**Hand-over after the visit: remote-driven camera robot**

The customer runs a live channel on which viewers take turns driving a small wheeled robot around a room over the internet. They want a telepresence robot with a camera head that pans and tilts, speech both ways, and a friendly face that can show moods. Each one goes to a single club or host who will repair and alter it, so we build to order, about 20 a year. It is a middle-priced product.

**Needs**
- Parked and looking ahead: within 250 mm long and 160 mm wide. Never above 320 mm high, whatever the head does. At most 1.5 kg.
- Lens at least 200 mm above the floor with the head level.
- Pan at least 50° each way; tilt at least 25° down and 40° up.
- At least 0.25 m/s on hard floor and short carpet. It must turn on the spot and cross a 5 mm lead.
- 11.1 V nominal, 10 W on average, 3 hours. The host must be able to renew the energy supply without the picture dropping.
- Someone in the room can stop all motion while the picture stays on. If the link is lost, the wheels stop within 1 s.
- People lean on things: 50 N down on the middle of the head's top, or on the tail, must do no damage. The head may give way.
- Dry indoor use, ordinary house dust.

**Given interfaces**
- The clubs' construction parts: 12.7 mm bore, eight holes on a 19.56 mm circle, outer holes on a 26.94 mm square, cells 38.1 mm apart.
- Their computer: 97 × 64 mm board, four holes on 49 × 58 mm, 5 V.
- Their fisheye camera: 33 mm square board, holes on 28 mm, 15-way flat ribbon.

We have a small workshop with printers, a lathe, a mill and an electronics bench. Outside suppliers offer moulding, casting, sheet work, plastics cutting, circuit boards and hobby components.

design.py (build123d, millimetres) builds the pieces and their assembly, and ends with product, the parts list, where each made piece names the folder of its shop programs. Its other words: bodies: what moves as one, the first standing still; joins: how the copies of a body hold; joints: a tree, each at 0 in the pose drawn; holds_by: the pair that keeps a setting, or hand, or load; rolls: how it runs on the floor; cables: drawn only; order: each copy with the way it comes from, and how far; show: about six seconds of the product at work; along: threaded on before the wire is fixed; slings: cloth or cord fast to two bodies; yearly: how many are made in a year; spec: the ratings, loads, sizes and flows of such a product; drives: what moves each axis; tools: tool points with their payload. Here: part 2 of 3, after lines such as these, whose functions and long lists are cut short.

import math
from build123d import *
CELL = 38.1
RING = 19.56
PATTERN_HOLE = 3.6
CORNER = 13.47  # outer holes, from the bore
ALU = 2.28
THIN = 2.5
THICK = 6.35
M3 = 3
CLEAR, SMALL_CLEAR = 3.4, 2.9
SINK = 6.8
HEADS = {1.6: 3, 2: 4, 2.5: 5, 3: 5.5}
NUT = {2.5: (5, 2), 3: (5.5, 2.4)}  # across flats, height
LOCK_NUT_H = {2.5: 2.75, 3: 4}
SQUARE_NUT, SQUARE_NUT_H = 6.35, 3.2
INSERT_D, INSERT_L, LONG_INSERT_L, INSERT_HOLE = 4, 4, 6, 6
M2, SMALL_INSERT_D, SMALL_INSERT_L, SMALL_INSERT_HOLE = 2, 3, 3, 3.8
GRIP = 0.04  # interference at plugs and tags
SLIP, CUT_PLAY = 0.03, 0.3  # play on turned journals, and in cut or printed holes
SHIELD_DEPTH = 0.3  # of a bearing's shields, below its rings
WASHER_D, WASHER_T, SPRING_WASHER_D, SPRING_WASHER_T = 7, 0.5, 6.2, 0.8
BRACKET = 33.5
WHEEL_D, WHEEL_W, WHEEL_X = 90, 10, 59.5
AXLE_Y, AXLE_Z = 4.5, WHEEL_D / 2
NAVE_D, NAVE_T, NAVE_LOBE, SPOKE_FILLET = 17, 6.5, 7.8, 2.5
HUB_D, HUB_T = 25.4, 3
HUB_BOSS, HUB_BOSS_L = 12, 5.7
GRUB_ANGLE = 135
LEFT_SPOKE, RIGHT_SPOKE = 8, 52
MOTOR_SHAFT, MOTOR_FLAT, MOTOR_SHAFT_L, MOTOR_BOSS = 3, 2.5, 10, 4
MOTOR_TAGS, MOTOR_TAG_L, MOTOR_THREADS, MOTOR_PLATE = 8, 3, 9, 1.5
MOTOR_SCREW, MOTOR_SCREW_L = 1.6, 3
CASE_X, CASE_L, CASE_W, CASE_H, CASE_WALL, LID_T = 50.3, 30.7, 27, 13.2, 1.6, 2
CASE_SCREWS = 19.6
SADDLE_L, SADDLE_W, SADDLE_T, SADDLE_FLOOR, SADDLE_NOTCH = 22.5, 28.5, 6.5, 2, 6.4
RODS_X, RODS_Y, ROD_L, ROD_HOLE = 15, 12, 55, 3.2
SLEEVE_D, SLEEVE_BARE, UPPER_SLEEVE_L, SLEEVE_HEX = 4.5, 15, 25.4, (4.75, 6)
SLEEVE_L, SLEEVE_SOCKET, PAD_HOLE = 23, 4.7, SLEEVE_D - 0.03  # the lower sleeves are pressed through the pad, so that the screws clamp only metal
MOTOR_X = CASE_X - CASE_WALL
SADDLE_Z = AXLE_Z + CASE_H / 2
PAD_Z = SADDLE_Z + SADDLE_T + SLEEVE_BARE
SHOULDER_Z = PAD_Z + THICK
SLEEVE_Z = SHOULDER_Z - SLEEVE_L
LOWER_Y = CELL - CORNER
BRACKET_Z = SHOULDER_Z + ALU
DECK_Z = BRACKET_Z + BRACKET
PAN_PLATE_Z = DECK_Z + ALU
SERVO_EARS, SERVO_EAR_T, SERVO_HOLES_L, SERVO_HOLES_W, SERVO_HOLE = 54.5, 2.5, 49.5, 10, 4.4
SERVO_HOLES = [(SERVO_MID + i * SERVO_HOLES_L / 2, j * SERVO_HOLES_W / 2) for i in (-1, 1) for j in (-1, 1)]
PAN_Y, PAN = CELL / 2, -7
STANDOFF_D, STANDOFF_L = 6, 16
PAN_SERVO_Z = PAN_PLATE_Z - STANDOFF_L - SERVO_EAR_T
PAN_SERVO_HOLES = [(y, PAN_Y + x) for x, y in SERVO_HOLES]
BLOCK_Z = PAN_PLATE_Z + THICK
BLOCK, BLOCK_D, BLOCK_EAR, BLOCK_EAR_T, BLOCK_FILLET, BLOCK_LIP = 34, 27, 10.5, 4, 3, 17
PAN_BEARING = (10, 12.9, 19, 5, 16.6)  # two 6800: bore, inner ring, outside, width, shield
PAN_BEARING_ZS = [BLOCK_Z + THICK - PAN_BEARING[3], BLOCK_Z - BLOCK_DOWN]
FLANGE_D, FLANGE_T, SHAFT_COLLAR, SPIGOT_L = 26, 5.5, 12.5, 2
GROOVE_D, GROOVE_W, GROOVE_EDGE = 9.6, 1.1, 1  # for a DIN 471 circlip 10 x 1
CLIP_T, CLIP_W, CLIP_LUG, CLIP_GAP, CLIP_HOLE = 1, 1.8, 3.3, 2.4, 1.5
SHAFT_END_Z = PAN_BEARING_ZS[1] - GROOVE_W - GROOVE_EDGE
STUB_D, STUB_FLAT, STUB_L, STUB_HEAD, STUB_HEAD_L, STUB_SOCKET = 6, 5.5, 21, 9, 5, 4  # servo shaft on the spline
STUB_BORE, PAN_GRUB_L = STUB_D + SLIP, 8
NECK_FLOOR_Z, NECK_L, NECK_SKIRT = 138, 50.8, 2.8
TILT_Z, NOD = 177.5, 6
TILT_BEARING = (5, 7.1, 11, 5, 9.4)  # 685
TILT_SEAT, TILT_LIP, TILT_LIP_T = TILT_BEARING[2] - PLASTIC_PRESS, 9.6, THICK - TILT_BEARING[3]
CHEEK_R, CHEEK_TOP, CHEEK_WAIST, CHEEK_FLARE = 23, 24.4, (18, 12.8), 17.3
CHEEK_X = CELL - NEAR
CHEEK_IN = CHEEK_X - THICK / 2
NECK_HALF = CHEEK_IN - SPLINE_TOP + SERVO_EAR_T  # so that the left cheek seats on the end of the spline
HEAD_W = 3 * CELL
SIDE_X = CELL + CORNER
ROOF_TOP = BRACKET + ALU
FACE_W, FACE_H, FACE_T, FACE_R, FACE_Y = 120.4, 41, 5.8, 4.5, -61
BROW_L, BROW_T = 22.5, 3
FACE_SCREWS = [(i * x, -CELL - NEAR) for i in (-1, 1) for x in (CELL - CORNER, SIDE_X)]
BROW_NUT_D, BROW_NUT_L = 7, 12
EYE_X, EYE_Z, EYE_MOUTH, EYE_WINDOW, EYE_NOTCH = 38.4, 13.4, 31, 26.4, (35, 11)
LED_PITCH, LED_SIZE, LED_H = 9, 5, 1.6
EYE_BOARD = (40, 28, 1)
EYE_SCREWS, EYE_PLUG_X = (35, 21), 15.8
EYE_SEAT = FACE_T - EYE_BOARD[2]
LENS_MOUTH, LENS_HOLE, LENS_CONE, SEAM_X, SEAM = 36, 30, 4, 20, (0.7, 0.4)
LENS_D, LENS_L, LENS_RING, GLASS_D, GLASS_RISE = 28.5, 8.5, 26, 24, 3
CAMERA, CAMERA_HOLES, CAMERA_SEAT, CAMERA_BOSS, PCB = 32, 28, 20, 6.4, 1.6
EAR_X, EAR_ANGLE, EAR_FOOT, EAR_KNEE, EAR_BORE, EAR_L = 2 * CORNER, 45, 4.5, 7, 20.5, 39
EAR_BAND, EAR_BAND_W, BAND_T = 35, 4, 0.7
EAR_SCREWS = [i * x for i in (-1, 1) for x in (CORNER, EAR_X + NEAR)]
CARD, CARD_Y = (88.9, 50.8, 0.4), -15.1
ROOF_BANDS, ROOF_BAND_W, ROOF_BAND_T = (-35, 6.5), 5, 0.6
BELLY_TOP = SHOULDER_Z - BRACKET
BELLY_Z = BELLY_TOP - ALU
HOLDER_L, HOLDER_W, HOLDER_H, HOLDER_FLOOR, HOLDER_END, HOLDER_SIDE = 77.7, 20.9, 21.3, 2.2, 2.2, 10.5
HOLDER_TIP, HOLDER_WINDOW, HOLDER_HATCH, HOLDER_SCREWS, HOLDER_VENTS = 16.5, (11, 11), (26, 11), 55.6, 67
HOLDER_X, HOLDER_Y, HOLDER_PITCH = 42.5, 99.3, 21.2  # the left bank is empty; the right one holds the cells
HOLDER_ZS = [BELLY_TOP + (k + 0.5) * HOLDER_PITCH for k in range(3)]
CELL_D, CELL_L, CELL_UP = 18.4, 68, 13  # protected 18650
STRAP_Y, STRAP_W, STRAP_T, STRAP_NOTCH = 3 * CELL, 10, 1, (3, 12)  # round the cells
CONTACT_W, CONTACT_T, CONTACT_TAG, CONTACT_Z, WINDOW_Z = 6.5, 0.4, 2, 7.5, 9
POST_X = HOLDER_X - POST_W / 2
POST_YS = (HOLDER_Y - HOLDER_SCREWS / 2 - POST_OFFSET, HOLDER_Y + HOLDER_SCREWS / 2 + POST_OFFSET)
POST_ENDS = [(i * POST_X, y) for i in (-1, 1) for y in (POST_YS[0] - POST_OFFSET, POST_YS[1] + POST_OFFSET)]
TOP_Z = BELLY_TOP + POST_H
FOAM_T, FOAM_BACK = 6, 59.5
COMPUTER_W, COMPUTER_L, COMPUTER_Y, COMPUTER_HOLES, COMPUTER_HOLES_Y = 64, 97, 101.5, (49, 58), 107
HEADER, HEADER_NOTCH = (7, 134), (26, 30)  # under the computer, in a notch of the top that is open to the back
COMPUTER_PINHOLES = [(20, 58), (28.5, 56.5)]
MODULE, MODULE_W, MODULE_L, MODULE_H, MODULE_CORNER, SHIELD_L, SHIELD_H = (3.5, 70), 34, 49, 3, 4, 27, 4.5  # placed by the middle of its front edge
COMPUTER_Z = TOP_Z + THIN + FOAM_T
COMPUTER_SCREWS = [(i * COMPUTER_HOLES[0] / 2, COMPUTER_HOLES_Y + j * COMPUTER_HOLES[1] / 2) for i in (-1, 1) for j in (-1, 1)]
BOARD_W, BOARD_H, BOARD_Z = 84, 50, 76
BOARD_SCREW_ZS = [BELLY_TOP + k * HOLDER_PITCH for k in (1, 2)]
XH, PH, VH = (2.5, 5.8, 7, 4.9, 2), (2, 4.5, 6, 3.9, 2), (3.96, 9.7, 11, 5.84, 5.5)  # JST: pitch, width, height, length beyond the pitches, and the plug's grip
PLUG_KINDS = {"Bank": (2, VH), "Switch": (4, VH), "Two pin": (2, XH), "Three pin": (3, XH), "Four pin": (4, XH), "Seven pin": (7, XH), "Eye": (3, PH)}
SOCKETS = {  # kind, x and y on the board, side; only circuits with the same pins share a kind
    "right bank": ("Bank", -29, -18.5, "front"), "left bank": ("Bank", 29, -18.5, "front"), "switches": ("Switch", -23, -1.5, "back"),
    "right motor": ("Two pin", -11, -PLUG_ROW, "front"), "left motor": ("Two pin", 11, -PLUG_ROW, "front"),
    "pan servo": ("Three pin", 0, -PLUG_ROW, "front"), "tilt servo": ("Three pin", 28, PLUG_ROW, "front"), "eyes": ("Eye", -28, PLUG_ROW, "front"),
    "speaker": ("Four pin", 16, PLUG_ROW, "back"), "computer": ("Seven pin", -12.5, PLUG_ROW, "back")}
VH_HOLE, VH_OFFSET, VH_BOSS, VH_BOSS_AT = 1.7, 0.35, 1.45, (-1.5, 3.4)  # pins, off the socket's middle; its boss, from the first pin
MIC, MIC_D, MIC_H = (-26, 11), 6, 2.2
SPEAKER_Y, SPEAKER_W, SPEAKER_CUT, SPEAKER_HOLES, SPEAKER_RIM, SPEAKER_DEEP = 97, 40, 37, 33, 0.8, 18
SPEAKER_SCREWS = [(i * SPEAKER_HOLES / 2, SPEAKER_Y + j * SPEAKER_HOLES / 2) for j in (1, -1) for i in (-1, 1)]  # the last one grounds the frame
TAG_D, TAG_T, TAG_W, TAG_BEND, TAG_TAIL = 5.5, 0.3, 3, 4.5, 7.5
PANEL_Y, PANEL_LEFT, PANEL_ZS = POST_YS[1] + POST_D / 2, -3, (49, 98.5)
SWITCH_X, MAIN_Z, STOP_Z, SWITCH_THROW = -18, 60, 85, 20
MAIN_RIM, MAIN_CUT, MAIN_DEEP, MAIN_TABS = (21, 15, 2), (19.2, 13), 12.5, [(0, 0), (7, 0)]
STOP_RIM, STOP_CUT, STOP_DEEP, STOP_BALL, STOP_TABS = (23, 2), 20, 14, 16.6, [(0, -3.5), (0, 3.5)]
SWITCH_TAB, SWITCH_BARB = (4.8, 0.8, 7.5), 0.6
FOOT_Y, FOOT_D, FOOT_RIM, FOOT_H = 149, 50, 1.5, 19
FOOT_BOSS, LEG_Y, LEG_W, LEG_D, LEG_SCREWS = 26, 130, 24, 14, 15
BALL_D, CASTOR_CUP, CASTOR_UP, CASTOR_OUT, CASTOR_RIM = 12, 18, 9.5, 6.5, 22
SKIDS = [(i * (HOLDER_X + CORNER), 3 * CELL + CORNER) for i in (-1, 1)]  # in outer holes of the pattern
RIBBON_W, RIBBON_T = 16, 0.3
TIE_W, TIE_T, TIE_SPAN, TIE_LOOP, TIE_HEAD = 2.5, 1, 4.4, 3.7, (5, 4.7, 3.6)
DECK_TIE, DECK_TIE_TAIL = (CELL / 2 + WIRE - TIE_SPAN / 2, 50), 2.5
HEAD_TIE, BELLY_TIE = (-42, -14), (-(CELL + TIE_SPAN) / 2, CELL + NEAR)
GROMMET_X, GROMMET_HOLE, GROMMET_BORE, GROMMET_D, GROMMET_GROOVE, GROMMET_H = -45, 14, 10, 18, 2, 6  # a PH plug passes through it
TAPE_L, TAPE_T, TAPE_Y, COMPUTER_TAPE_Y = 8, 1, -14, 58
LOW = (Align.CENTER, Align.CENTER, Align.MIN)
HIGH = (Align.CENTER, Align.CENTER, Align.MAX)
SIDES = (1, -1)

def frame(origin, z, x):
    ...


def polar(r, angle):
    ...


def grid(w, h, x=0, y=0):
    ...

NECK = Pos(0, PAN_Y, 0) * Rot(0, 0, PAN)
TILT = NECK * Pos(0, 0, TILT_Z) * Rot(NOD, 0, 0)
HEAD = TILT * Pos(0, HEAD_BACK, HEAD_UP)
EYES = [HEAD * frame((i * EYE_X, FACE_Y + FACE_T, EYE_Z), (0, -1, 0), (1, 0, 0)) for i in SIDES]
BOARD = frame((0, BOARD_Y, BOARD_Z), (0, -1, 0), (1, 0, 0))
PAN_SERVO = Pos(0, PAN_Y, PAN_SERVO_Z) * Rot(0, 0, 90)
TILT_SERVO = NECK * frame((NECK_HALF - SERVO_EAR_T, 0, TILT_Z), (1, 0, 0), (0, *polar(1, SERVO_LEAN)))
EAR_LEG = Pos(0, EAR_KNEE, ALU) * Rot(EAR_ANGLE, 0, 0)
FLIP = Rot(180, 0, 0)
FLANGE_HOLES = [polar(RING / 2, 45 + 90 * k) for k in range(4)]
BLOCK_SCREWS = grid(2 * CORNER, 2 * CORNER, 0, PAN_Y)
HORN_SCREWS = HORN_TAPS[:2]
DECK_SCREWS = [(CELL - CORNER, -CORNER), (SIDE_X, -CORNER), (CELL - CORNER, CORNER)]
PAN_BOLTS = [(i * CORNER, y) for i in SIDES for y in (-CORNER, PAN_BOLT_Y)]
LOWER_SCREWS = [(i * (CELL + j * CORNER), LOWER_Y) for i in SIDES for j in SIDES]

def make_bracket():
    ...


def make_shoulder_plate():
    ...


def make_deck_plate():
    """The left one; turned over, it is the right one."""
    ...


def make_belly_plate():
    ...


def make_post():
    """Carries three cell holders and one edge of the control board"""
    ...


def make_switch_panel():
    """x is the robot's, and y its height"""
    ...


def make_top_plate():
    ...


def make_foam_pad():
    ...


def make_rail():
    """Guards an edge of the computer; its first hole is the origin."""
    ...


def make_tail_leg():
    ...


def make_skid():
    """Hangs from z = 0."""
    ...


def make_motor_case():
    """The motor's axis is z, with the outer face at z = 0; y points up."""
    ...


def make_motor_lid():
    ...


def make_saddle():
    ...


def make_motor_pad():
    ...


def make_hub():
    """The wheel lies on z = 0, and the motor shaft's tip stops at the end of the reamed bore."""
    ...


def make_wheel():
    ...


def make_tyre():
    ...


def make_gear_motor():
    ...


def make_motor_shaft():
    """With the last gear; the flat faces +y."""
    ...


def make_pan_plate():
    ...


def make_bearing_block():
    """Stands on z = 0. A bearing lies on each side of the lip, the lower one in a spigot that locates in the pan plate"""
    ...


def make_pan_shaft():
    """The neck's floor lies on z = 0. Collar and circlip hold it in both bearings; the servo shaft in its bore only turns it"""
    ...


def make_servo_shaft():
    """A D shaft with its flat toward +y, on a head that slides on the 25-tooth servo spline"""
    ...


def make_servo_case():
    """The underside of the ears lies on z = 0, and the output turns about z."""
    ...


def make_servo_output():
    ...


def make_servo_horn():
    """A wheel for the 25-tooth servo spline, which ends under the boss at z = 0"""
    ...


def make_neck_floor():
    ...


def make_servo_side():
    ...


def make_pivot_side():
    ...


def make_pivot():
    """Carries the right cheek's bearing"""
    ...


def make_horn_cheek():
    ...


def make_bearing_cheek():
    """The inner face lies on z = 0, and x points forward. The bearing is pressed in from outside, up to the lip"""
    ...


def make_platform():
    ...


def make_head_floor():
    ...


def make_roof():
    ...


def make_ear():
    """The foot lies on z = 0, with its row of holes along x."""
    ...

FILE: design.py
def make_face_plate():
    """The front lies on z = 0, with the lens at the origin; y points up."""
    top = BRACKET - EYE_Z
    eyes = [(i * EYE_X, 0) for i in SIDES]
    with BuildPart() as face:
        with BuildSketch() as outline:
            with Locations((0, top - FACE_H / 2)):
                Rectangle(FACE_W, FACE_H)
            fillet(outline.vertices().group_by(Axis.Y)[0], FACE_R)
        extrude(amount=FACE_T)
        with Locations((0, top - BROW_T / 2, 0)):
            Box(FACE_W, BROW_T, BROW_L, align=LOW)
        with GridLocations(CAMERA_HOLES, CAMERA_HOLES, 2, 2):
            Cylinder(CAMERA_BOSS / 2, CAMERA_SEAT, align=LOW)
        for eye in eyes:
            with BuildSketch():
                with Locations(eye):
                    Rectangle(EYE_MOUTH, EYE_MOUTH)
            with BuildSketch(Plane.XY.offset(EYE_SEAT)):
                with Locations(eye):
                    Rectangle(EYE_WINDOW, EYE_WINDOW)
            loft(mode=Mode.SUBTRACT)
        with Locations(*eyes):
            Box(*EYE_NOTCH, FACE_T, align=LOW, mode=Mode.SUBTRACT)
            with Locations((0, 0, EYE_SEAT)):
                Box(EYE_BOARD[0] + 0.5, EYE_BOARD[1] + 0.5, FACE_T, align=LOW, mode=Mode.SUBTRACT)
                with GridLocations(*EYE_SCREWS, 2, 2):
                    Hole(SMALL_INSERT_D / 2, SMALL_INSERT_HOLE)
        Cone(LENS_MOUTH / 2, LENS_HOLE / 2, LENS_CONE, align=LOW, mode=Mode.SUBTRACT)
        Cylinder(LENS_HOLE / 2, FACE_T, align=LOW, mode=Mode.SUBTRACT)
        with GridLocations(2 * SEAM_X, 1, 2, 1):
            Box(SEAM[0], 2 * FACE_H, SEAM[1], align=LOW, mode=Mode.SUBTRACT)
        with Locations(*[(x, y, CAMERA_SEAT) for x, y in grid(CAMERA_HOLES, CAMERA_HOLES)]):
            Hole(SMALL_INSERT_D / 2, INSERT_HOLE)
        with Locations(*[Location((x, top, y - FACE_Y), (-90, 0, 0)) for x, y in FACE_SCREWS]):
            Cylinder(PATTERN_HOLE / 2, BROW_T, align=HIGH, mode=Mode.SUBTRACT)
    return face.part


def make_eye_board():
    with BuildPart() as board:
        with BuildSketch():
            RectangleRounded(*EYE_BOARD[:2], 1)
            with GridLocations(*EYE_SCREWS, 2, 2):
                Circle(1.2, mode=Mode.SUBTRACT)
        extrude(amount=EYE_BOARD[2])
    return board.part


def make_control_board():
    with BuildPart() as board:
        with BuildSketch():
            RectangleRounded(BOARD_W, BOARD_H, 2)
            with Locations(*[(i * POST_X, z - BOARD_Z) for i in SIDES for z in BOARD_SCREW_ZS]):
                Circle(1.6, mode=Mode.SUBTRACT)
            for kind, x, y, side in SOCKETS.values():
                (pins, series), way = PLUG_KINDS[kind], 1 if side == "front" else -1
                if series == VH:
                    with Locations((x - (pins - 1) * VH[0] / 2, y + way * VH_OFFSET)):
                        with GridLocations(VH[0], 0, pins, 1, align=Align.MIN):
                            Circle(VH_HOLE / 2, mode=Mode.SUBTRACT)
                        with Locations((VH_BOSS_AT[0], way * VH_BOSS_AT[1])):
                            Circle(VH_BOSS / 2, mode=Mode.SUBTRACT)
        extrude(amount=PCB)
    return board.part


def make_led():
    """A 5050 lamp with its round window."""
    with BuildPart() as led:
        Box(LED_SIZE, LED_SIZE, LED_H, align=LOW)
        with Locations((0, 0, LED_H)):
            Cone(1.6, 2, 0.4, align=HIGH, mode=Mode.SUBTRACT)
    return led.part


def make_camera_board():
    """The lens side lies on z = 0, and the lens points to -z."""
    with BuildPart() as board:
        with BuildSketch():
            RectangleRounded(CAMERA + 1, CAMERA + 1, 2)
            with GridLocations(CAMERA_HOLES, CAMERA_HOLES, 2, 2):
                Circle(1.2, mode=Mode.SUBTRACT)
        extrude(amount=PCB)
        with Locations((0, -7, PCB)):
            Box(RIBBON_W + 4, 5, 4, align=LOW)  # socket for a 15-way ribbon
            with Locations((0, 0, 1)):
                Box(RIBBON_W, RIBBON_T - GRIP, 4, align=LOW, mode=Mode.SUBTRACT)
    return board.part


LENS_FRONT = LENS_CONE - 0.5 - CAMERA_SEAT


def make_lens_barrel():
    with BuildPart() as barrel:
        Box(16, 16, 4, align=HIGH)
        Cylinder(7, -LENS_FRONT - 1, align=HIGH)
        with Locations((0, 0, LENS_FRONT)):
            Cylinder(LENS_D / 2, LENS_L, align=LOW)
            chamfer(barrel.edges().group_by(Axis.Z)[0], 0.6)
            Cylinder(GLASS_D / 2, 1, align=LOW, mode=Mode.SUBTRACT)
            Torus(LENS_RING / 2, 0.25, mode=Mode.SUBTRACT)  # seam of the ring that retains the glass
    return barrel.part


def make_lens_glass():
    with BuildPart() as glass:
        with BuildSketch(Plane.XZ):
            with BuildLine():
                Polyline((0, LENS_FRONT - GLASS_RISE), (0, LENS_FRONT + 1), (GLASS_D / 2, LENS_FRONT + 1), (GLASS_D / 2, LENS_FRONT))
                TangentArc((0, LENS_FRONT - GLASS_RISE), (GLASS_D / 2, LENS_FRONT), tangent=(1, 0))
            make_face()
        revolve(axis=Axis.Z)
    return glass.part


def make_card():
    with BuildPart() as card:
        Box(*CARD, align=LOW)
    return card.part


def make_roof_band():
    """Round roof and card; the roof's underside is z = 0."""
    half = [(HEAD_W / 2, 0), (HEAD_W / 2, ALU), (CARD[0] / 2, ALU + CARD[2])]
    with BuildPart() as band:
        with BuildSketch(Plane.XZ):
            inside = Polygon(*half, *[(-x, z) for x, z in half[::-1]], align=None)
            offset(amount=ROOF_BAND_T)
            add(inside, mode=Mode.SUBTRACT)
        extrude(amount=ROOF_BAND_W / 2, both=True)
    return band.part


def make_ear_band():
    with BuildPart() as band:
        with BuildSketch(Plane.XZ):
            RectangleRounded(CELL + 2 * BAND_T, ALU + 2 * BAND_T, BAND_T)
            Rectangle(CELL, ALU, mode=Mode.SUBTRACT)
        extrude(amount=EAR_BAND_W / 2, both=True)
    return band.part


def in_head(x, y, z):
    return (HEAD * Pos(x, y, z)).position


def head_way(x, y, z):
    return in_head(x, y, z) - in_head(0, 0, 0)


ON_TAPE = TAPE_T + RIBBON_T / 2
RIBBON_SOCKET_Y, RIBBON_SOCKET_Z = 66, COMPUTER_Z + PCB + ON_TAPE
RIBBON = [  # a point of its middle, and the way across it there
    *[(in_head(0, y, z), head_way(1, 0, 0)) for y, z in ((FACE_Y + CAMERA_SEAT + PCB + 4, EYE_Z - 7), (-31, EYE_Z - 7.3), *[(TAPE_Y + j * TAPE_L / 2, ON_TAPE) for j in (-1, 0, 1)], (10, 6.5), (24, 5))],
    (in_head(3, 37, -2), head_way(1, -0.1, 0.1)), ((18, 64, 194), (1, -0.1, 0.5)), ((28, 60, 183), (1, 0.25, 0.5)), ((38, 50, 171), (0.9, 0.55, 0.35)),
    ((49, 43, 156), (0.8, 0.65, 0.25)), ((56, 40, 142), (0.7, 0.7, 0.15)), ((60, 38, 129), (0.55, 0.85, 0)), ((58, 36, 117), (0.3, 1, 0)),
    ((50, 35.5, 104), (0.05, 1, 0)), ((40, 36.5, 95), (0, 1, 0)), ((32, 40, 83), (0, 1, 0)), ((24, 41.5, 72), (0.1, 1, 0)), ((13, 43, 71), (0.25, 1, 0)),
    ((6, 45, 81), (0.6, 0.8, 0)), ((2, 46, 93), (0.92, 0.4, 0)), ((0, 46, 103), (1, 0, 0)), ((0, 46.8, 110), (1, 0, 0)), ((0, 49.8, RIBBON_SOCKET_Z - 0.8), (1, 0, 0)),
    *[((0, y, RIBBON_SOCKET_Z), (1, 0, 0)) for y in (COMPUTER_TAPE_Y - TAPE_L / 2, COMPUTER_TAPE_Y - 2, COMPUTER_TAPE_Y + 2, RIBBON_SOCKET_Y - 2.5)]]


def make_ribbon():
    """15-way camera ribbon as it hangs."""
    middle = Edge.make_spline([Vector(p) for p, _ in RIBBON], tangents=[head_way(0, 1, 0), Vector(0, 1, 0)])
    with BuildPart() as ribbon:
        for point, across in RIBBON:
            way = middle.tangent_at(middle.param_at_point(point))
            with BuildSketch(Plane(point, x_dir=Vector(across) - way * way.dot(Vector(across)), z_dir=way)):
                Rectangle(RIBBON_W, RIBBON_T)
        loft()
        for end in ribbon.faces().sort_by(SortBy.AREA)[:2]:
            extrude(end, amount=3)
    return ribbon.part


# ---- Supply and electronics

def make_cell_holder():
    """An open holder for one 18650 cell, which lies along x."""
    half = [(HOLDER_W / 2, 0), (HOLDER_W / 2, HOLDER_SIDE), (HOLDER_TIP / 2, HOLDER_H)]
    with BuildPart() as holder:
        with BuildSketch(Plane.YZ):
            Polygon(*half, *[(-y, z) for y, z in half[::-1]], align=None)
        extrude(amount=HOLDER_L / 2, both=True)
        with Locations((0, 0, HOLDER_FLOOR)):
            Box(HOLDER_L - 2 * HOLDER_END, CELL_D + 0.2, HOLDER_H, align=LOW, mode=Mode.SUBTRACT)
        with Locations((0, 0, HOLDER_SIDE)):
            Box(HOLDER_L - 2 * HOLDER_END, HOLDER_W, HOLDER_H, align=LOW, mode=Mode.SUBTRACT)
        with Locations((0, 0, WINDOW_Z)):
            Box(HOLDER_L, *HOLDER_WINDOW, align=LOW, mode=Mode.SUBTRACT)
        with Locations((0, 0, CONTACT_Z)):
            Box(HOLDER_L, CONTACT_W - GRIP, CONTACT_T, align=LOW, mode=Mode.SUBTRACT)
        with GridLocations(HOLDER_HATCH[0] + 8, 1, 2, 1):
            Box(2, HOLDER_W, CELL_UP - CELL_D / 2, align=LOW)  # ribs keep the cell off the screws
        with BuildSketch():
            RectangleRounded(*HOLDER_HATCH, 2)
        extrude(amount=HOLDER_FLOOR, mode=Mode.SUBTRACT)
        with Locations(*[(i * HOLDER_SCREWS / 2, 0, HOLDER_FLOOR) for i in SIDES]):
            CounterSinkHole(CLEAR / 2, SINK / 2, counter_sink_angle=90)
        with GridLocations(HOLDER_VENTS, 1, 2, 1):
            Hole(1.25, HOLDER_FLOOR)
    return holder.part


def make_holder_contacts():
    """Two leaves, each drawn 0.2 into the cell, with a solder tag through the end wall."""
    wall, tag, press = HOLDER_L / 2 - HOLDER_END, HOLDER_L / 2 + CONTACT_TAG, CELL_L / 2 - 0.2
    leaf = [(tag, CONTACT_Z), (wall - 1, CONTACT_Z), (press, CELL_UP), (press, CELL_UP + 2), (wall, HOLDER_H - 2.5)]
    back = [(wall + 0.3, HOLDER_H - 2.8), (press + CONTACT_T, CELL_UP + 1.8), (press + CONTACT_T, CELL_UP + 0.2), (wall - 0.9, CONTACT_Z + CONTACT_T), (tag, CONTACT_Z + CONTACT_T)]
    with BuildPart() as contacts:
        with BuildSketch(Plane.XZ):
            Polygon(*(leaf + back)[::-1], align=None)
            mirror(about=Plane.YZ)
        extrude(amount=CONTACT_W / 2, both=True)
    return contacts.part


def make_cell():
    with BuildPart() as cell:
        Cylinder(CELL_D / 2, CELL_L - 1.2, align=LOW)
        chamfer(cell.edges().filter_by(GeomType.CIRCLE), 0.4)
        Cylinder(3.3, CELL_L, align=LOW)
    return cell.part


def module_outline(length):
    """The computer's module, from its front edge back."""
    with BuildSketch(mode=Mode.PRIVATE) as outline:
        with Locations(MODULE):
            Rectangle(MODULE_W, length, align=(Align.CENTER, Align.MIN))
        chamfer(outline.vertices().group_by(Axis.Y)[0], MODULE_CORNER)
    return outline.sketch


def make_computer_board():
    """Carrier board and module; x and y are the robot's."""
    with BuildPart() as board:
        with BuildSketch():
            with Locations((0, COMPUTER_Y)):
                RectangleRounded(COMPUTER_W, COMPUTER_L, 3)
            with Locations(*COMPUTER_SCREWS):
                Circle(1.35, mode=Mode.SUBTRACT)
            with Locations(*COMPUTER_PINHOLES):
                Circle(1, mode=Mode.SUBTRACT)
        extrude(amount=PCB)
        with BuildSketch(Plane.XY.offset(PCB)):
            add(module_outline(MODULE_L))
            offset(amount=-1, kind=Kind.INTERSECTION)
        extrude(amount=MODULE_H - PCB)
        with BuildSketch(Plane.XY.offset(MODULE_H)):
            add(module_outline(MODULE_L))
        extrude(amount=PCB)
    return board.part


def make_computer_metal():
    """The module's pierced shield with its clip, and the USB-A and small sockets at the back edge."""
    top = PCB + MODULE_H + SHIELD_H
    with BuildPart() as metal:
        with BuildSketch(Plane.XY.offset(top)):
            add(module_outline(SHIELD_L))
        extrude(amount=-SHIELD_H)
        with Locations((MODULE[0], MODULE[1] + SHIELD_L / 2, top)):
            with GridLocations(8, 8, 4, 3):
                Hole(0.6, 1)
        with Locations(Location((MODULE[0] + (MODULE_W - MODULE_CORNER) / 2, MODULE[1] + MODULE_CORNER / 2, top), 45)):
            Box(5, 0.4, top - PCB, align=(Align.CENTER, Align.MAX, Align.MAX))
        for x, y, w, deep, h in ((10, 145.5, 14.5, 13.5, 7.5), (27, 147, 8.5, 7.5, 3.4)):
            with Locations((x, y, PCB)):
                Box(w, deep, h, align=LOW)
                with Locations((0, 1, 0.5)):
                    Box(w - 1, deep, h - 1, align=LOW, mode=Mode.SUBTRACT)
                with Locations((0, 1, h / 2)):
                    Box(w, deep / 3, h / 6, mode=Mode.SUBTRACT)  # slots of the side springs
                with Locations((0, -deep / 2, h)):
                    Box(w - 3, 1, 1, mode=Mode.SUBTRACT)  # seam of the rear cover
                    with Locations((-w / 4, deep / 2), (w / 4, deep / 2)):
                        Box(1, 1.5, 0.5, mode=Mode.SUBTRACT)  # dimples
    return metal.part


def make_computer_chips():
    """Processor cover, memory, regulators, pin socket, small parts and the ribbon's socket."""
    with BuildPart() as chips:
        with Locations((MODULE[0], 108, PCB + MODULE_H)):
            Box(33, 20, 4, align=LOW)
        with Locations((-16, 132, PCB), (8, 130, PCB)):
            Box(9, 9, 2.5, align=LOW)
        with Locations((16.5, 127, PCB)):
            Box(5, 10, 7, align=LOW)
            with GridLocations(2.54, 2.54, 2, 4):
                Box(1, 1, 7, align=LOW, mode=Mode.SUBTRACT)
        with Locations((26.5, 109, PCB)):
            with GridLocations(3, 4.5, 3, 10):
                Box(1.6, 2.6, 1.2, align=LOW)
        with Locations((0, RIBBON_SOCKET_Y, PCB)):
            Box(RIBBON_W + 4, 5, 2.5, align=LOW)
            with Locations((0, -2, ON_TAPE)):
                Box(RIBBON_W, 5, RIBBON_T - GRIP, mode=Mode.SUBTRACT)
    return chips.part


def make_microphone():
    """Electret capsule; its pins go through the board"""
    with BuildPart() as microphone:
        Cylinder(MIC_D / 2, MIC_H, align=LOW)
        fillet(microphone.edges().group_by(Axis.Z)[-1], 0.25)
        with Locations((0, 0, MIC_H)):
            Hole(0.6, 0.5)
    return microphone.part


def make_speaker():
    """The flange's back lies on z = 0, and the sound goes to +z."""
    mouth = SPEAKER_CUT / 2 - 0.6
    with BuildPart() as speaker:
        with BuildSketch():
            RectangleRounded(SPEAKER_W, SPEAKER_W, 3.5)
            with GridLocations(SPEAKER_HOLES, SPEAKER_HOLES, 2, 2):
                Circle(1.6, mode=Mode.SUBTRACT)
        extrude(amount=SPEAKER_RIM)
        Cone(mouth - 3, mouth, 8, align=HIGH)
        Cylinder(mouth - 3, SPEAKER_DEEP, align=HIGH)
        with Locations((0, 0, SPEAKER_RIM)):
            Cone(5, mouth - 2, 6, align=HIGH, mode=Mode.SUBTRACT)
        with Locations((-3, mouth - 2, -9), (3, mouth - 2, -9)):
            Box(2.4, 4, 0.5)  # terminals
    return speaker.part


def switch_barbs(cut, deep):
    """The sprung wedges that snap behind the panel, in section."""
    with BuildSketch(mode=Mode.PRIVATE) as barbs:
        Polygon((cut / 2 - 0.5, -ALU), (cut / 2 - 0.5, -0.7 * deep), (cut / 2 + SWITCH_BARB, -ALU), align=None)
        mirror(about=Plane.YZ)
    return barbs.sketch


def make_switch_body():
    """Rocker switch for a 19.2 x 13 cut-out; the rim bears on z = 0."""
    length, width = MAIN_CUT
    with BuildPart() as body:
        with BuildSketch():
            RectangleRounded(*MAIN_RIM[:2], 1)
        extrude(amount=MAIN_RIM[2])
        chamfer(body.edges().group_by(Axis.Z)[-1], 0.5)
        Box(length - CUT_PLAY, width - CUT_PLAY, MAIN_DEEP, align=HIGH)
        with BuildSketch(Plane.XZ):
            add(switch_barbs(length, MAIN_DEEP))
        extrude(amount=width / 4, both=True)
        with Locations((0, 0, -4.6)):
            Box(length - 2.3, width - 1.7, MAIN_DEEP, align=LOW, mode=Mode.SUBTRACT)
        with Locations(Location((0, 0, MAIN_RIM[2] / 2), (90, 0, 0))):
            Cylinder(0.65, width - 0.8, mode=Mode.SUBTRACT)
        with Locations(*[Location((x, y, -MAIN_DEEP), 90) for x, y in MAIN_TABS]):
            Box(*SWITCH_TAB, align=HIGH)
    return body.part


def make_switch_lever():
    """The rocker, level; it tips about y."""
    r = MAIN_CUT[0] / 2 - 1.3
    x, rise = polar(r + 1, SWITCH_THROW / 2)
    with BuildPart() as rocker:
        with BuildSketch(Plane.XZ):
            Circle(r)
            Polygon((0, 1.3), (-x, 1.3 + rise), (-x, -2), (x, -2), (x, 1.3 + rise), align=None, mode=Mode.INTERSECT)
        extrude(amount=MAIN_CUT[1] / 2 - 1, both=True)
        Cylinder(0.6, MAIN_CUT[1] - 0.9, rotation=(90, 0, 0))
    return rocker.part


def make_stop_body():
    """Round rocker switch for a 20 mm hole; the rim bears on z = 0."""
    with BuildPart() as body:
        Cylinder(STOP_RIM[0] / 2, STOP_RIM[1], align=LOW)
        fillet(body.edges().group_by(Axis.Z)[-1], STOP_RIM[1] / 2)
        Cylinder((STOP_CUT - CUT_PLAY) / 2, STOP_DEEP, align=HIGH)
        with BuildSketch(Plane.XZ):
            add(switch_barbs(STOP_CUT, STOP_DEEP))
        extrude(amount=2, both=True)
        Sphere(STOP_BALL / 2 + 0.2, mode=Mode.SUBTRACT)
        with Locations(*[(x, y, -STOP_DEEP) for x, y in STOP_TABS]):
            Box(*SWITCH_TAB, align=HIGH)
    return body.part


def make_stop_lever():
    """The rocker, level; it tips about x."""
    r, dip = STOP_BALL / 2, STOP_RIM[1] - 0.2
    y, rise = polar(r + 1, SWITCH_THROW / 2)
    with BuildPart() as rocker:
        with BuildSketch(Plane.YZ):
            Polygon((0, dip), (-y, dip + rise), (-y, -r / 2), (y, -r / 2), (y, dip + rise), align=None)
        extrude(amount=STOP_BALL, both=True)
        Sphere(r, mode=Mode.INTERSECT)
    return rocker.part


def make_socket(pins, series):
    """JST header; the slot in one wall keys the plug."""
    pitch, width, height, end, _ = series
    length = (pins - 1) * pitch + end
    with BuildPart() as socket:
        Box(length, width, height, align=LOW)
        with Locations((0, 0, 1.5)):
            Box(length - 1.4, width - 1.4, height, align=LOW, mode=Mode.SUBTRACT)
            with Locations((0, width / 2, 0)):
                Box(1.6, width, height, align=LOW, mode=Mode.SUBTRACT)
    return socket.part


def make_plug(pins, series):
    pitch, width, height, end, grip = series
    length = (pins - 1) * pitch + end
    with BuildPart() as plug:
        with Locations((0, 0, 1.5)):
            Box(length - 1.4 + GRIP, width - 1.4 + GRIP, height - 1.5, align=LOW)
            with Locations((0, width / 4, 0)):
                Box(1.5, width / 2, height - 1.5, align=LOW)
        with Locations((0, 0, height)):
            Box(length - 0.4, width - 1.4, grip, align=LOW)
    return plug.part


def make_castor_cup():
    """The rim seats on z = 0."""
    with BuildPart() as cup:
        Cylinder(CASTOR_CUP / 2, CASTOR_UP, align=LOW)
        fillet(cup.edges().group_by(Axis.Z)[-1], 2.2)
        Cylinder(CASTOR_RIM / 2, 2.5, align=HIGH)
        with Locations((0, 0, BALL_D / 2 - CASTOR_OUT)):
            Sphere(BALL_D / 2 + 0.05, mode=Mode.SUBTRACT)
    return cup.part


def make_castor_ball():
    with BuildPart() as ball:
        Sphere(BALL_D / 2)
    return ball.part


def make_cell_strap():
    """Through the belly plate, and round the right bank; x points outward from the holders' backs."""
    reach, top = CELL_UP + CELL_D / 2, HOLDER_ZS[-1] + HOLDER_W / 2
    with BuildPart() as strap:
        with BuildSketch(Plane.XZ, mode=Mode.PRIVATE) as inside:
            Polygon((0, BELLY_Z), (CELL / 2, BELLY_Z), (reach, HOLDER_ZS[0] - 2), (reach, top), (0, top), align=None)
            fillet(inside.vertices().group_by(Axis.Y)[-1].sort_by(Axis.X)[-1], CELL_D / 2)
        with BuildSketch(Plane.XZ):
            add(inside.sketch_local)
            offset(amount=STRAP_T)
            add(inside.sketch_local, mode=Mode.SUBTRACT)
        extrude(amount=STRAP_W / 2, both=True)
    return strap.part


# ---- Standard parts

def make_cable_tie(loop=TIE_LOOP, tail=0):
    """Drawn tight round a web, whose far face is z = 0, and a three-core lead along y."""
    with BuildPart() as tie:
        with BuildSketch(Plane.XZ):
            with Locations((0, loop / 2)):
                RectangleRounded(TIE_SPAN + 2 * TIE_T, loop + 2 * TIE_T, TIE_T)
                Rectangle(TIE_SPAN, loop, mode=Mode.SUBTRACT)
        extrude(amount=TIE_W / 2, both=True)
        with BuildSketch(Plane.XY.offset(loop)):
            with Locations(((TIE_SPAN + TIE_T) / 2, 0)):
                RectangleRounded(*TIE_HEAD[:2], 1)
        extrude(amount=TIE_HEAD[2])
        with Locations(((TIE_SPAN + TIE_T) / 2, 0, loop + TIE_T)):
            Box(2 * TIE_T, TIE_W + 0.6, TIE_HEAD[2] - TIE_T, align=LOW, mode=Mode.SUBTRACT)
            Box(TIE_T, TIE_W, TIE_HEAD[2] - TIE_T + tail, align=LOW)  # the cut tail
    return tie.part


def make_outer_ring(bearing):
    """With the balls and shields."""
    _, inner, outside, width, shield = bearing
    with BuildPart() as ring:
        add(make_tube(outside, inner + 0.1, width))
        with Locations(Pos(0, 0, width), FLIP):
            Hole(shield / 2, SHIELD_DEPTH)
    return ring.part


def make_inner_ring(bearing):
    bore, inner, _, width, _ = bearing
    return make_tube(inner, bore, width)


def make_circlip():
    inner = GROOVE_D / 2
    with BuildPart() as clip:
        with BuildSketch():
            with Locations((0, 0.2 * CLIP_W)):
                Circle(inner + 0.8 * CLIP_W)
            with Locations((0, -inner / 2)):
                Rectangle(CLIP_GAP + 4 * CLIP_HOLE, inner + CLIP_LUG, align=(Align.CENTER, Align.MAX))
            Circle(inner + CLIP_LUG, mode=Mode.INTERSECT)
            Circle(inner, mode=Mode.SUBTRACT)
            Rectangle(CLIP_GAP, 2 * GROOVE_D, align=(Align.CENTER, Align.MAX), mode=Mode.SUBTRACT)
            with Locations(*[(i * (CLIP_GAP / 2 + CLIP_HOLE), -inner - CLIP_LUG / 3) for i in SIDES]):
                Circle(CLIP_HOLE / 2, mode=Mode.SUBTRACT)
        extrude(amount=-CLIP_T)
    return clip.part


def make_upper_sleeve():
    """A plain spacer with a hexagon at its upper end."""
    flats, height = SLEEVE_HEX
    with BuildPart() as sleeve:
        Cylinder(SLEEVE_D / 2, UPPER_SLEEVE_L, align=LOW)
        with BuildSketch(Plane.XY.offset(UPPER_SLEEVE_L)):
            RegularPolygon(flats / 2, 6, major_radius=False)
        extrude(amount=-height)
        Hole(ROD_HOLE / 2)
    return sleeve.part


def make_grommet():
    """The middle of the groove is z = 0."""
    with BuildPart() as grommet:
        with BuildSketch(Plane.XZ):
            with Locations(((GROMMET_D + GROMMET_BORE) / 4, 0)):
                RectangleRounded((GROMMET_D - GROMMET_BORE) / 2, GROMMET_H, 0.8)
            with Locations((GROMMET_D / 2, 0)):
                Rectangle(GROMMET_D - GROMMET_HOLE, GROMMET_GROOVE, mode=Mode.SUBTRACT)
        revolve(axis=Axis.Z)
    return grommet.part


def make_tape():
    with BuildPart() as tape:
        Box(RIBBON_W, TAPE_L, TAPE_T, align=LOW)
    return tape.part


def make_solder_tag():
    with BuildPart() as tag:
        with BuildSketch():
            Circle(TAG_D / 2)
            Rectangle(TAG_BEND, TAG_W, align=(Align.MIN, Align.CENTER))
            Circle(1.6, mode=Mode.SUBTRACT)
        extrude(amount=TAG_T)
        with BuildSketch(Plane.YZ.offset(TAG_BEND)):
            Rectangle(TAG_W, TAG_TAIL - TAG_W / 2, align=(Align.CENTER, Align.MIN))
            with Locations((0, TAG_TAIL - TAG_W / 2)):
                Circle(TAG_W / 2)
                Circle(0.7, mode=Mode.SUBTRACT)
        extrude(amount=-TAG_T)
    return tag.part


def make_screw(kind, length, d=M3):
    """The head bears on z = 0; a countersunk head ends there."""
    wide = HEADS[d]
    head = {"cap": [(wide / 2, 0), (wide / 2, 0.9 * d), (0.45 * wide, d), (0, d)],
            "button": [(2.85, 0), (2.85, 0.25), (2.5, 0.8), (1.9, 1.35), (1.3, 1.65), (0, 1.65)],
            "pan": [(wide / 2, 0), (wide / 2, 0.36 * d), (0.43 * wide, 0.62 * d), (0.29 * wide, 0.8 * d), (0, 0.8 * d)],
            "sunk": [(3.36 if d == M3 else wide / 2, 0), (0, 0)], "grub": [(0, 0)]}[kind]
    top = head[-1][1]
    with BuildPart() as screw:
        with BuildSketch(Plane.XZ):
            Polygon((0, -length), (0.38 * d, -length), (d / 2, 0.12 * d - length), (d / 2, d / 2 - head[0][0] if kind == "sunk" else 0), *head, align=None)
        revolve(axis=Axis.Z)
        with BuildSketch(Plane.XY.offset(top)):
            if kind == "pan" or d < M3:
                Rectangle(d, 0.25 * d)
                Rectangle(0.25 * d, d)
            else:
                RegularPolygon({"cap": 2.5, "grub": 1.5}.get(kind, 2) / 2, 6, major_radius=False)
        extrude(amount=-0.45 * d if kind != "button" else -1.1, mode=Mode.SUBTRACT)
    return screw.part


def make_nut(d=M3):
    flats, height = NUT[d]
    with BuildPart() as nut:
        with BuildSketch():
            RegularPolygon(flats / 2, 6, major_radius=False)
            Circle(d / 2, mode=Mode.SUBTRACT)
        extrude(amount=height)
    return nut.part


def make_lock_nut(d=M3):
    """With its nylon ring."""
    with BuildPart() as nut:
        add(make_nut(d))
        Cylinder(NUT[d][0] / 2 - 0.15, LOCK_NUT_H[d], align=LOW)
        chamfer(nut.edges().group_by(Axis.Z)[-1], 0.4)
        Hole(d / 2)
    return nut.part


def make_spring_washer():
    """Pressed flat."""
    with BuildPart() as washer:
        add(make_tube(SPRING_WASHER_D, 3.2, SPRING_WASHER_T))
        Box(SPRING_WASHER_D, 0.3, SPRING_WASHER_T, align=(Align.MIN, Align.CENTER, Align.MIN), mode=Mode.SUBTRACT)
    return washer.part


def make_square_nut():
    with BuildPart() as nut:
        with BuildSketch():
            RectangleRounded(SQUARE_NUT, SQUARE_NUT, 0.4)
            Circle(M3 / 2, mode=Mode.SUBTRACT)
        extrude(amount=SQUARE_NUT_H)
    return nut.part


def make_brow_nut():
    """Round nylon standoff with a hexagon at one end."""
    with BuildPart() as nut:
        with BuildSketch():
            RegularPolygon(BROW_NUT_D / 2 + 0.3, 6, major_radius=False)
        extrude(amount=-3)
        Cylinder(BROW_NUT_D / 2, BROW_NUT_L, align=HIGH)
        Hole(M3 / 2)
    return nut.part


def make_tube(outside, bore, length):
    """Spacers, standoffs, washers, bearing rings and, with a length below zero, inserts."""
    with BuildPart() as tube:
        with BuildSketch():
            Circle(outside / 2)
            Circle(bore / 2, mode=Mode.SUBTRACT)
        extrude(amount=length)
    return tube.part


def axle(side, x, angle=0):
    """On the axle at x, with z pointing outward, and turned so that x stands at that angle above the back."""
    return frame((side * x, AXLE_Y, AXLE_Z), (side, 0, 0), (0, *polar(1, angle)))


CASES = [frame((i * CASE_X, AXLE_Y, AXLE_Z), (i, 0, 0), (0, i, 0)) for i in SIDES]
WHEELS = [axle(1, WHEEL_X, LEFT_SPOKE), axle(-1, WHEEL_X, RIGHT_SPOKE)]
RODS = [p for i in SIDES for p in grid(RODS_X, RODS_Y, i * CELL)]
HOLDERS = [frame((i * HOLDER_X, HOLDER_Y, z), (i, 0, 0), (0, 1, 0)) for i in SIDES for z in HOLDER_ZS]
EARS = [HEAD * Pos(i * EAR_X, CORNER, BRACKET - ALU) for i in SIDES]
MAIN_SWITCH, STOP_SWITCH = (frame((SWITCH_X, PANEL_Y + ALU, z), (0, 1, 0), (-1, 0, 0)) for z in (MAIN_Z, STOP_Z))
MAIN_PIVOT = MAIN_SWITCH * Pos(0, 0, MAIN_RIM[2] / 2)
HEADER_PLACE = Pos(*HEADER, COMPUTER_Z) * FLIP
TILT_BEARING_X = -CHEEK_IN - TILT_LIP_T
EYE_SOCKETS = [eye * Pos(i * EYE_PLUG_X, 0, 0) * FLIP * Rot(0, 0, 90) for eye in EYES for i in (-1, 1)]


def socket_place(name):
    _, x, y, side = SOCKETS[name]
    return BOARD * (Pos(x, y, PCB) if side == "front" else Pos(x, y, 0) * FLIP)


def sockets(kind):
    return [socket_place(name) for name, (own, *_) in SOCKETS.items() if own == kind]


def sideways(x, y=0, z=0, side=1):
    return frame((x, y, z), (side, 0, 0), (0, 1, 0))


if __name__ == "__main__":
    bracket, shoulder_plate, deck_plate, post, rail, skid = make_bracket(), make_shoulder_plate(), make_deck_plate(), make_post(), make_rail(), make_skid()
    motor_case, motor_lid, saddle, motor_pad = make_motor_case(), make_motor_lid(), make_saddle(), make_motor_pad()
    gear_motor, motor_shaft, hub, wheel, tyre = make_gear_motor(), make_motor_shaft(), make_hub(), make_wheel(), make_tyre()
    servo_case, servo_output, holder, contacts, cell = make_servo_case(), make_servo_output(), make_cell_holder(), make_holder_contacts(), make_cell()
    ear, ear_band, roof_band, eye_board, led = make_ear(), make_ear_band(), make_roof_band(), make_eye_board(), make_led()
    pan_outer_ring, pan_inner_ring = make_outer_ring(PAN_BEARING), make_inner_ring(PAN_BEARING)
    cap = {n: make_screw("cap", n) for n in (6, 8, 10, 12, 14, 16, ROD_L)}
    pan_head = {n: make_screw("pan", n) for n in (8, 10, 12)}
    button = {n: make_screw("button", n) for n in (5, 8, 12, 14)}
    sunk = {n: make_screw("sunk", n) for n in (10, 12, 16)}
    grub, eye_screw, camera_screw, computer_screw = make_screw("grub", 4), make_screw("pan", 4, M2), make_screw("pan", 5, M2), make_screw("pan", 14, 2.5)
    nut, small_nut, square_nut, brow_nut = make_lock_nut(), make_lock_nut(2.5), make_square_nut(), make_brow_nut()
    motor_screw, tie, tape = make_screw("sunk", MOTOR_SCREW_L, MOTOR_SCREW), make_cable_tie(), make_tape()
    washer, spring_washer = make_tube(WASHER_D, 3.2, WASHER_T), make_spring_washer()
    insert, sleeve, standoff, spacer = make_tube(INSERT_D, M3, -INSERT_L), make_tube(SLEEVE_D, ROD_HOLE, SLEEVE_L), make_tube(STANDOFF_D, M3, STANDOFF_L), make_tube(5, 2.7, FOAM_T)
    small_insert, long_insert, upper_sleeve = make_tube(SMALL_INSERT_D, M2, -SMALL_INSERT_L), make_tube(INSERT_D, M3, -LONG_INSERT_L), make_upper_sleeve()
    socket, plug = ({kind: make(*sizes) for kind, sizes in PLUG_KINDS.items()} for make in (make_socket, make_plug))
    upright = Rot(90, 0, 0) * Pos(0, 0, -THICK / 2)
    grub_way = Rot(0, 0, GRUB_ANGLE)
    assembly = Compound(children=[
        Pos(0, 0, BELLY_Z) * make_belly_plate(),  # Belly plate-1
        *[Pos(i * CELL, y, z + BRACKET / 2) * upright * bracket for i in SIDES for y, z in ((-CORNER, BRACKET_Z), (CORNER, BRACKET_Z), (LOWER_Y, BELLY_TOP))],  # Bracket
        *[HEAD * Pos(i * SIDE_X, 0, BRACKET / 2) * Rot(0, 0, 90) * upright * bracket for i in SIDES],  # Bracket
        *[Pos(i * CELL, 0, SHOULDER_Z) * shoulder_plate for i in SIDES],  # Shoulder plate
        *[Pos(x, y, SHOULDER_Z) * FLIP * cap[8] for i in SIDES for x, y in grid(2 * CORNER, 2 * CORNER, i * CELL)],  # Shoulder screw
        *[Pos(x, y, BRACKET_Z) * cap[8] for x, y in LOWER_SCREWS],  # Lower bracket screw
        *[Pos(x, y, BELLY_Z) * FLIP * cap[8] for x, y in LOWER_SCREWS],  # Belly screw
        *[place * motor_case for place in CASES],  # Motor case
        *[place * Pos(0, 0, -CASE_WALL) * gear_motor for place in CASES],  # Gear motor
        *[place * Pos(j * MOTOR_THREADS / 2, 0, 0) * motor_screw for place in CASES for j in SIDES],  # Motor screw
        *[place * Pos(0, 0, -CASE_L) * motor_lid for place in CASES],  # Motor lid

        *[place * Pos(j * CASE_SCREWS / 2, 0, -CASE_L) * FLIP * insert for place in CASES for j in SIDES],  # Lid insert
        *[place * Pos(j * CASE_SCREWS / 2, 0, -CASE_L - LID_T) * FLIP * cap[6] for place in CASES for j in SIDES],  # Lid screw
        *[Pos(i * CELL, AXLE_Y + j * CASE_SCREWS / 2, SADDLE_Z) * insert for i in SIDES for j in SIDES],  # Saddle insert
        *[Pos(i * CELL, 0, SADDLE_Z) * saddle for i in SIDES],  # Saddle
        *[Pos(i * CELL, AXLE_Y + j * CASE_SCREWS / 2, SADDLE_Z + SADDLE_FLOOR) * cap[6] for i in SIDES for j in SIDES],  # Saddle screw
        *[Pos(x, y, SLEEVE_Z) * insert for x, y in RODS],  # Hanger insert
        *[Pos(x, y, SLEEVE_Z) * sleeve for x, y in RODS],  # Hanger sleeve
        *[Pos(i * CELL, 0, PAD_Z) * motor_pad for i in SIDES],  # Motor pad
        *[Pos(x, y, BRACKET_Z) * upper_sleeve for x, y in RODS],  # Upper sleeve
        *[Pos(x, y, BRACKET_Z + UPPER_SLEEVE_L) * cap[ROD_L] for x, y in RODS],  # Hanger screw
        *[place * Pos(0, 0, MOTOR_X - WHEEL_X) * grub_way * Rot(0, 0, -90) * motor_shaft for place in WHEELS],  # Motor shaft
        *[place * hub for place in WHEELS],  # Hub
        *[place * grub_way * Pos(MOTOR_FLAT - MOTOR_SHAFT / 2 + 4, 0, -HUB_T - HUB_BOSS_L / 2) * Rot(0, 90, 0) * grub for place in WHEELS],  # Hub set screw
        *[place * wheel for place in WHEELS],  # Wheel
        *[place * tyre for place in WHEELS],  # Tyre
        *[place * Pos(j * RING / 2, 0, -HUB_T) * FLIP * cap[10] for place in WHEELS for j in SIDES],  # Drive screw
        *[place * Pos(0, j * RING / 2, -HUB_T) * FLIP * cap[14] for place in WHEELS for j in SIDES],  # Wheel screw
        *[place * Pos(0, j * RING / 2, NAVE_T) * Rot(0, 0, 45) * square_nut for place in WHEELS for j in SIDES],  # Wheel nut
        make_tail_leg(),  # Tail leg-1
        *[Pos(i * LEG_SCREWS / 2, LEG_Y, BELLY_Z) * insert for i in SIDES],  # Leg insert
        *[Pos(i * LEG_SCREWS / 2, LEG_Y, BELLY_TOP) * cap[6] for i in SIDES],  # Leg screw
        *[Pos(x, y, BELLY_Z) * skid for x, y in SKIDS],  # Skid
        *[Pos(x, y, BELLY_TOP) * sunk[10] for x, y in SKIDS],  # Skid screw
        Pos(0, FOOT_Y, CASTOR_OUT) * make_castor_cup(),  # Castor cup-1
        Pos(0, FOOT_Y, BALL_D / 2) * make_castor_ball(),  # Castor ball-1
        Pos(0, SPEAKER_Y, BELLY_Z) * FLIP * make_speaker(),  # Speaker-1
        *[Pos(x, y, BELLY_Z - SPEAKER_RIM) * FLIP * cap[8] for x, y in SPEAKER_SCREWS],  # Speaker screw
        Pos(*SPEAKER_SCREWS[-1], BELLY_TOP) * make_solder_tag(),  # Ground tag-1
        *[Pos(x, y, BELLY_TOP + under) * nut for (x, y), under in zip(SPEAKER_SCREWS, (0, 0, 0, TAG_T))],  # Speaker nut
        *[Pos(i * POST_X, y, BELLY_TOP) * Rot(0, 0, turn) * post for i in SIDES for y, turn in zip(POST_YS, (0, 180))],  # Post
        *[Pos(x, y, BELLY_Z) * FLIP * cap[10] for x, y in POST_ENDS],  # Post screw
        frame((0, PANEL_Y + ALU, 0), (0, -1, 0), (1, 0, 0)) * make_switch_panel(),  # Switch panel-1
        *[Location((-POST_X, PANEL_Y + ALU, z), (-90, 0, 0)) * button[12] for z in BOARD_SCREW_ZS],  # Panel screw
        MAIN_SWITCH * make_switch_body(),  # Switch-1
        MAIN_PIVOT * Rot(0, -SWITCH_THROW / 2, 0) * make_switch_lever(),  # Switch lever-1
        STOP_SWITCH * make_stop_body(),  # Stop switch-1
        STOP_SWITCH * Rot(SWITCH_THROW / 2, 0, 0) * make_stop_lever(),  # Stop lever-1
        *[place * holder for place in HOLDERS],  # Cell holder
        *[place * contacts for place in HOLDERS],  # Holder contacts
        *[place * Pos(j * HOLDER_SCREWS / 2, 0, HOLDER_FLOOR) * sunk[10] for place in HOLDERS for j in SIDES],  # Holder screw
        *[place * Pos(0, 0, CELL_UP) * Rot(0, way * 90, 0) * Pos(0, 0, -CELL_L / 2) * cell for place, way in zip(HOLDERS[3:], (1, -1, 1))],  # Cell
        Pos(-HOLDER_X, STRAP_Y, 0) * Rot(0, 0, 180) * make_cell_strap(),  # Cell strap-1
        BOARD * make_control_board(),  # Control board-1
        *[BOARD * Pos(i * POST_X, z - BOARD_Z, PCB) * button[8] for i in SIDES for z in BOARD_SCREW_ZS],  # Board screw
        BOARD * Pos(*MIC, PCB) * make_microphone(),  # Microphone-1
        *[place * socket["Bank"] for place in sockets("Bank")],  # Bank socket
        *[place * plug["Bank"] for place in sockets("Bank")],  # Bank plug
        *[place * socket["Switch"] for place in sockets("Switch")],  # Switch socket
        *[place * plug["Switch"] for place in sockets("Switch")],  # Switch plug
        *[place * socket["Two pin"] for place in sockets("Two pin")],  # Two pin socket
        *[place * plug["Two pin"] for place in sockets("Two pin")],  # Two pin plug
        *[place * socket["Three pin"] for place in sockets("Three pin")],  # Three pin socket
        *[place * plug["Three pin"] for place in sockets("Three pin")],  # Three pin plug
        *[place * socket["Four pin"] for place in sockets("Four pin")],  # Four pin socket
        *[place * plug["Four pin"] for place in sockets("Four pin")],  # Four pin plug
        *[place * socket["Seven pin"] for place in (*sockets("Seven pin"), HEADER_PLACE)],  # Seven pin socket
        *[place * plug["Seven pin"] for place in (*sockets("Seven pin"), HEADER_PLACE)],  # Seven pin plug
        Pos(0, 0, TOP_Z) * make_top_plate(),  # Top plate-1
        Pos(0, 0, TOP_Z + THIN) * make_foam_pad(),  # Foam pad-1
        Pos(*BELLY_TIE, BELLY_Z) * tie,  # Cable tie-1
        Pos(0, COMPUTER_TAPE_Y, COMPUTER_Z + PCB) * tape,  # Ribbon tape-1
        *[Pos(i * POST_X, POST_ENDS[0][1], TOP_Z + THIN) * rail for i in SIDES],  # Rail
        *[Pos(x, y, TOP_Z + THIN + THICK) * sunk[16] for x, y in POST_ENDS],  # Rail screw
        Pos(0, 0, COMPUTER_Z) * make_computer_board(),  # Computer-1
        Pos(0, 0, COMPUTER_Z) * make_computer_metal(),  # Computer shield-1
        Pos(0, 0, COMPUTER_Z) * make_computer_chips(),  # Computer chips-1
        *[Pos(x, y, TOP_Z + THIN) * spacer for x, y in COMPUTER_SCREWS],  # Computer spacer
        *[Pos(x, y, COMPUTER_Z + PCB) * computer_screw for x, y in COMPUTER_SCREWS],  # Computer screw
        *[Pos(x, y, TOP_Z) * FLIP * small_nut for x, y in COMPUTER_SCREWS],  # Computer nut
        Pos(0, 0, DECK_Z) * deck_plate,  # Deck plate-1
        Pos(0, 0, PAN_PLATE_Z) * Rot(0, 180, 0) * deck_plate,  # Deck plate-2
        *[Pos(i * x, y, PAN_PLATE_Z) * cap[8] for i in SIDES for x, y in DECK_SCREWS],  # Deck screw
        Pos(0, 0, PAN_PLATE_Z) * make_pan_plate(),  # Pan plate-1
        *[Pos(x, y, DECK_Z) * FLIP * cap[12] for x, y in PAN_BOLTS],  # Pan plate screw
        *[Pos(x, y, BLOCK_Z) * square_nut for x, y in PAN_BOLTS],  # Pan plate nut
        *[Pos(x, y, BLOCK_Z) * long_insert for x, y in BLOCK_SCREWS],  # Block insert
        Pos(*DECK_TIE, DECK_Z) * make_cable_tie(ALU + THICK, DECK_TIE_TAIL),  # Deck tie-1
        *[Pos(x, y, PAN_PLATE_Z - STANDOFF_L) * standoff for x, y in PAN_SERVO_HOLES],  # Servo standoff
        *[Pos(x, y, BLOCK_Z) * pan_head[12] for x, y in PAN_SERVO_HOLES[:2]],  # Front standoff screw
        *[Pos(x, y, BLOCK_Z) * sunk[12] for x, y in PAN_SERVO_HOLES[2:]],  # Rear standoff screw
        *[Pos(x, y, PAN_SERVO_Z) * FLIP * washer for x, y in PAN_SERVO_HOLES],  # Servo washer
        *[Pos(x, y, PAN_SERVO_Z - WASHER_T) * FLIP * pan_head[8] for x, y in PAN_SERVO_HOLES],  # Pan servo screw
        PAN_SERVO * servo_case,  # Servo case-1
        NECK * Pos(0, 0, PAN_SERVO_Z) * servo_output,  # Servo output-1
        Pos(0, PAN_Y, BLOCK_Z) * make_bearing_block(),  # Bearing block-1
        *[Pos(x, y, BLOCK_Z + BLOCK_EAR_T) * pan_head[10] for x, y in BLOCK_SCREWS],  # Block screw
        *[Pos(0, PAN_Y, z) * pan_outer_ring for z in PAN_BEARING_ZS],  # Pan bearing outer ring
        *[Pos(0, PAN_Y, z) * pan_inner_ring for z in PAN_BEARING_ZS],  # Pan bearing inner ring
        NECK * Pos(0, 0, NECK_FLOOR_Z) * make_pan_shaft(),  # Pan shaft-1
        NECK * Pos(0, 0, PAN_BEARING_ZS[1]) * make_circlip(),  # Pan circlip-1
        NECK * Pos(0, 0, SHAFT_END_Z) * make_servo_shaft(),  # Servo shaft-1
        NECK * Location((0, STUB_FLAT - STUB_D / 2 + PAN_GRUB_L, NECK_FLOOR_Z - FLANGE_T / 2), (-90, 0, 0)) * make_screw("grub", PAN_GRUB_L),  # Pan set screw-1
        NECK * Pos(0, 0, NECK_FLOOR_Z) * make_neck_floor(),  # Neck floor-1
        *[NECK * Pos(x, y, NECK_FLOOR_Z + THICK) * button[12] for x, y in FLANGE_HOLES],  # Flange screw
        NECK * sideways(NECK_HALF, 0, TILT_Z) * make_servo_side(),  # Servo side-1
        NECK * sideways(-NECK_HALF - THICK, 0, TILT_Z) * make_pivot_side(),  # Pivot side-1
        *[NECK * sideways(i * (NECK_HALF + THICK), 0, NECK_FLOOR_Z + THICK / 2, i) * button[14] for i in SIDES],  # Side screw
        TILT_SERVO * servo_case,  # Servo case-2
        *[TILT_SERVO * Pos(x, y, SERVO_EAR_T + THICK) * button[14] for x, y in SERVO_HOLES],  # Tilt servo screw
        *[TILT_SERVO * Pos(x, y, 0) * FLIP * washer for x, y in SERVO_HOLES],  # Servo washer
        *[TILT_SERVO * Pos(x, y, -WASHER_T) * FLIP * Rot(0, 0, 30) * nut for x, y in SERVO_HOLES],  # Tilt servo nut
        NECK * sideways(-NECK_HALF - THICK, 0, TILT_Z, -1) * make_pivot(),  # Pivot-1
        NECK * sideways(-NECK_HALF, 0, TILT_Z) * button[12],  # Pivot screw-1
        NECK * sideways(TILT_BEARING_X, 0, TILT_Z, -1) * make_inner_ring(TILT_BEARING),  # Tilt bearing inner ring-1
        NECK * sideways(TILT_BEARING_X, 0, TILT_Z, -1) * make_outer_ring(TILT_BEARING),  # Tilt bearing outer ring-1
        NECK * sideways(TILT_BEARING_X - TILT_BEARING[3], 0, TILT_Z, -1) * washer,  # Bearing washer-1
        NECK * sideways(TILT_BEARING_X - TILT_BEARING[3] - WASHER_T, 0, TILT_Z, -1) * button[5],  # Bearing screw-1
        TILT * sideways(NECK_HALF - SERVO_EAR_T) * servo_output,  # Servo output-2
        TILT * sideways(CHEEK_IN) * make_servo_horn(),  # Servo horn-1
        TILT * sideways(CHEEK_IN) * make_horn_cheek(),  # Horn cheek-1
        *[TILT * sideways(CHEEK_IN + THICK, y, z) * sunk[10] for y, z in HORN_SCREWS],  # Horn screw
        TILT * sideways(CHEEK_IN + THICK) * washer,  # Spline washer-1
        TILT * sideways(CHEEK_IN + THICK + WASHER_T) * pan_head[10],  # Spline screw-1
        TILT * frame((-CHEEK_IN, 0, 0), (-1, 0, 0), (0, -1, 0)) * make_bearing_cheek(),  # Bearing cheek-1
        TILT * Pos(0, 0, CHEEK_TOP) * make_platform(),  # Platform-1
        HEAD * Pos(0, 0, -ALU) * make_head_floor(),  # Head floor-1
        HEAD * Pos(GROMMET_X, 0, -ALU / 2) * make_grommet(),  # Grommet-1
        HEAD * Pos(*HEAD_TIE, -ALU) * tie,  # Cable tie-2
        HEAD * Pos(0, TAPE_Y, 0) * tape,  # Ribbon tape-2
        *[HEAD * Pos(x, y, 0) * spring_washer for x, y in grid(2 * CHEEK_X, 2 * CORNER)],  # Cheek washer
        *[HEAD * Pos(x, y, SPRING_WASHER_T) * cap[16] for x, y in grid(2 * CHEEK_X, 2 * CORNER)],  # Cheek screw
        *[HEAD * Pos(x, y, -ALU) * FLIP * cap[8] for x, y in grid(2 * SIDE_X, 2 * CORNER)],  # Head floor screw
        HEAD * Pos(0, 0, BRACKET) * make_roof(),  # Roof-1
        *[HEAD * Pos(x, y, ROOF_TOP) * cap[8] for x, y in grid(2 * SIDE_X, 2 * CORNER)],  # Roof screw
        *[place * ear for place in EARS],  # Ear
        *[HEAD * Pos(x, CORNER, ROOF_TOP) * cap[10] for x in EAR_SCREWS],  # Ear screw
        *[HEAD * Pos(x, CORNER, BRACKET - ALU) * FLIP * nut for x in EAR_SCREWS],  # Ear nut
        EARS[0] * EAR_LEG * Pos(0, EAR_BAND, -ALU / 2) * ear_band,  # Blue band-1
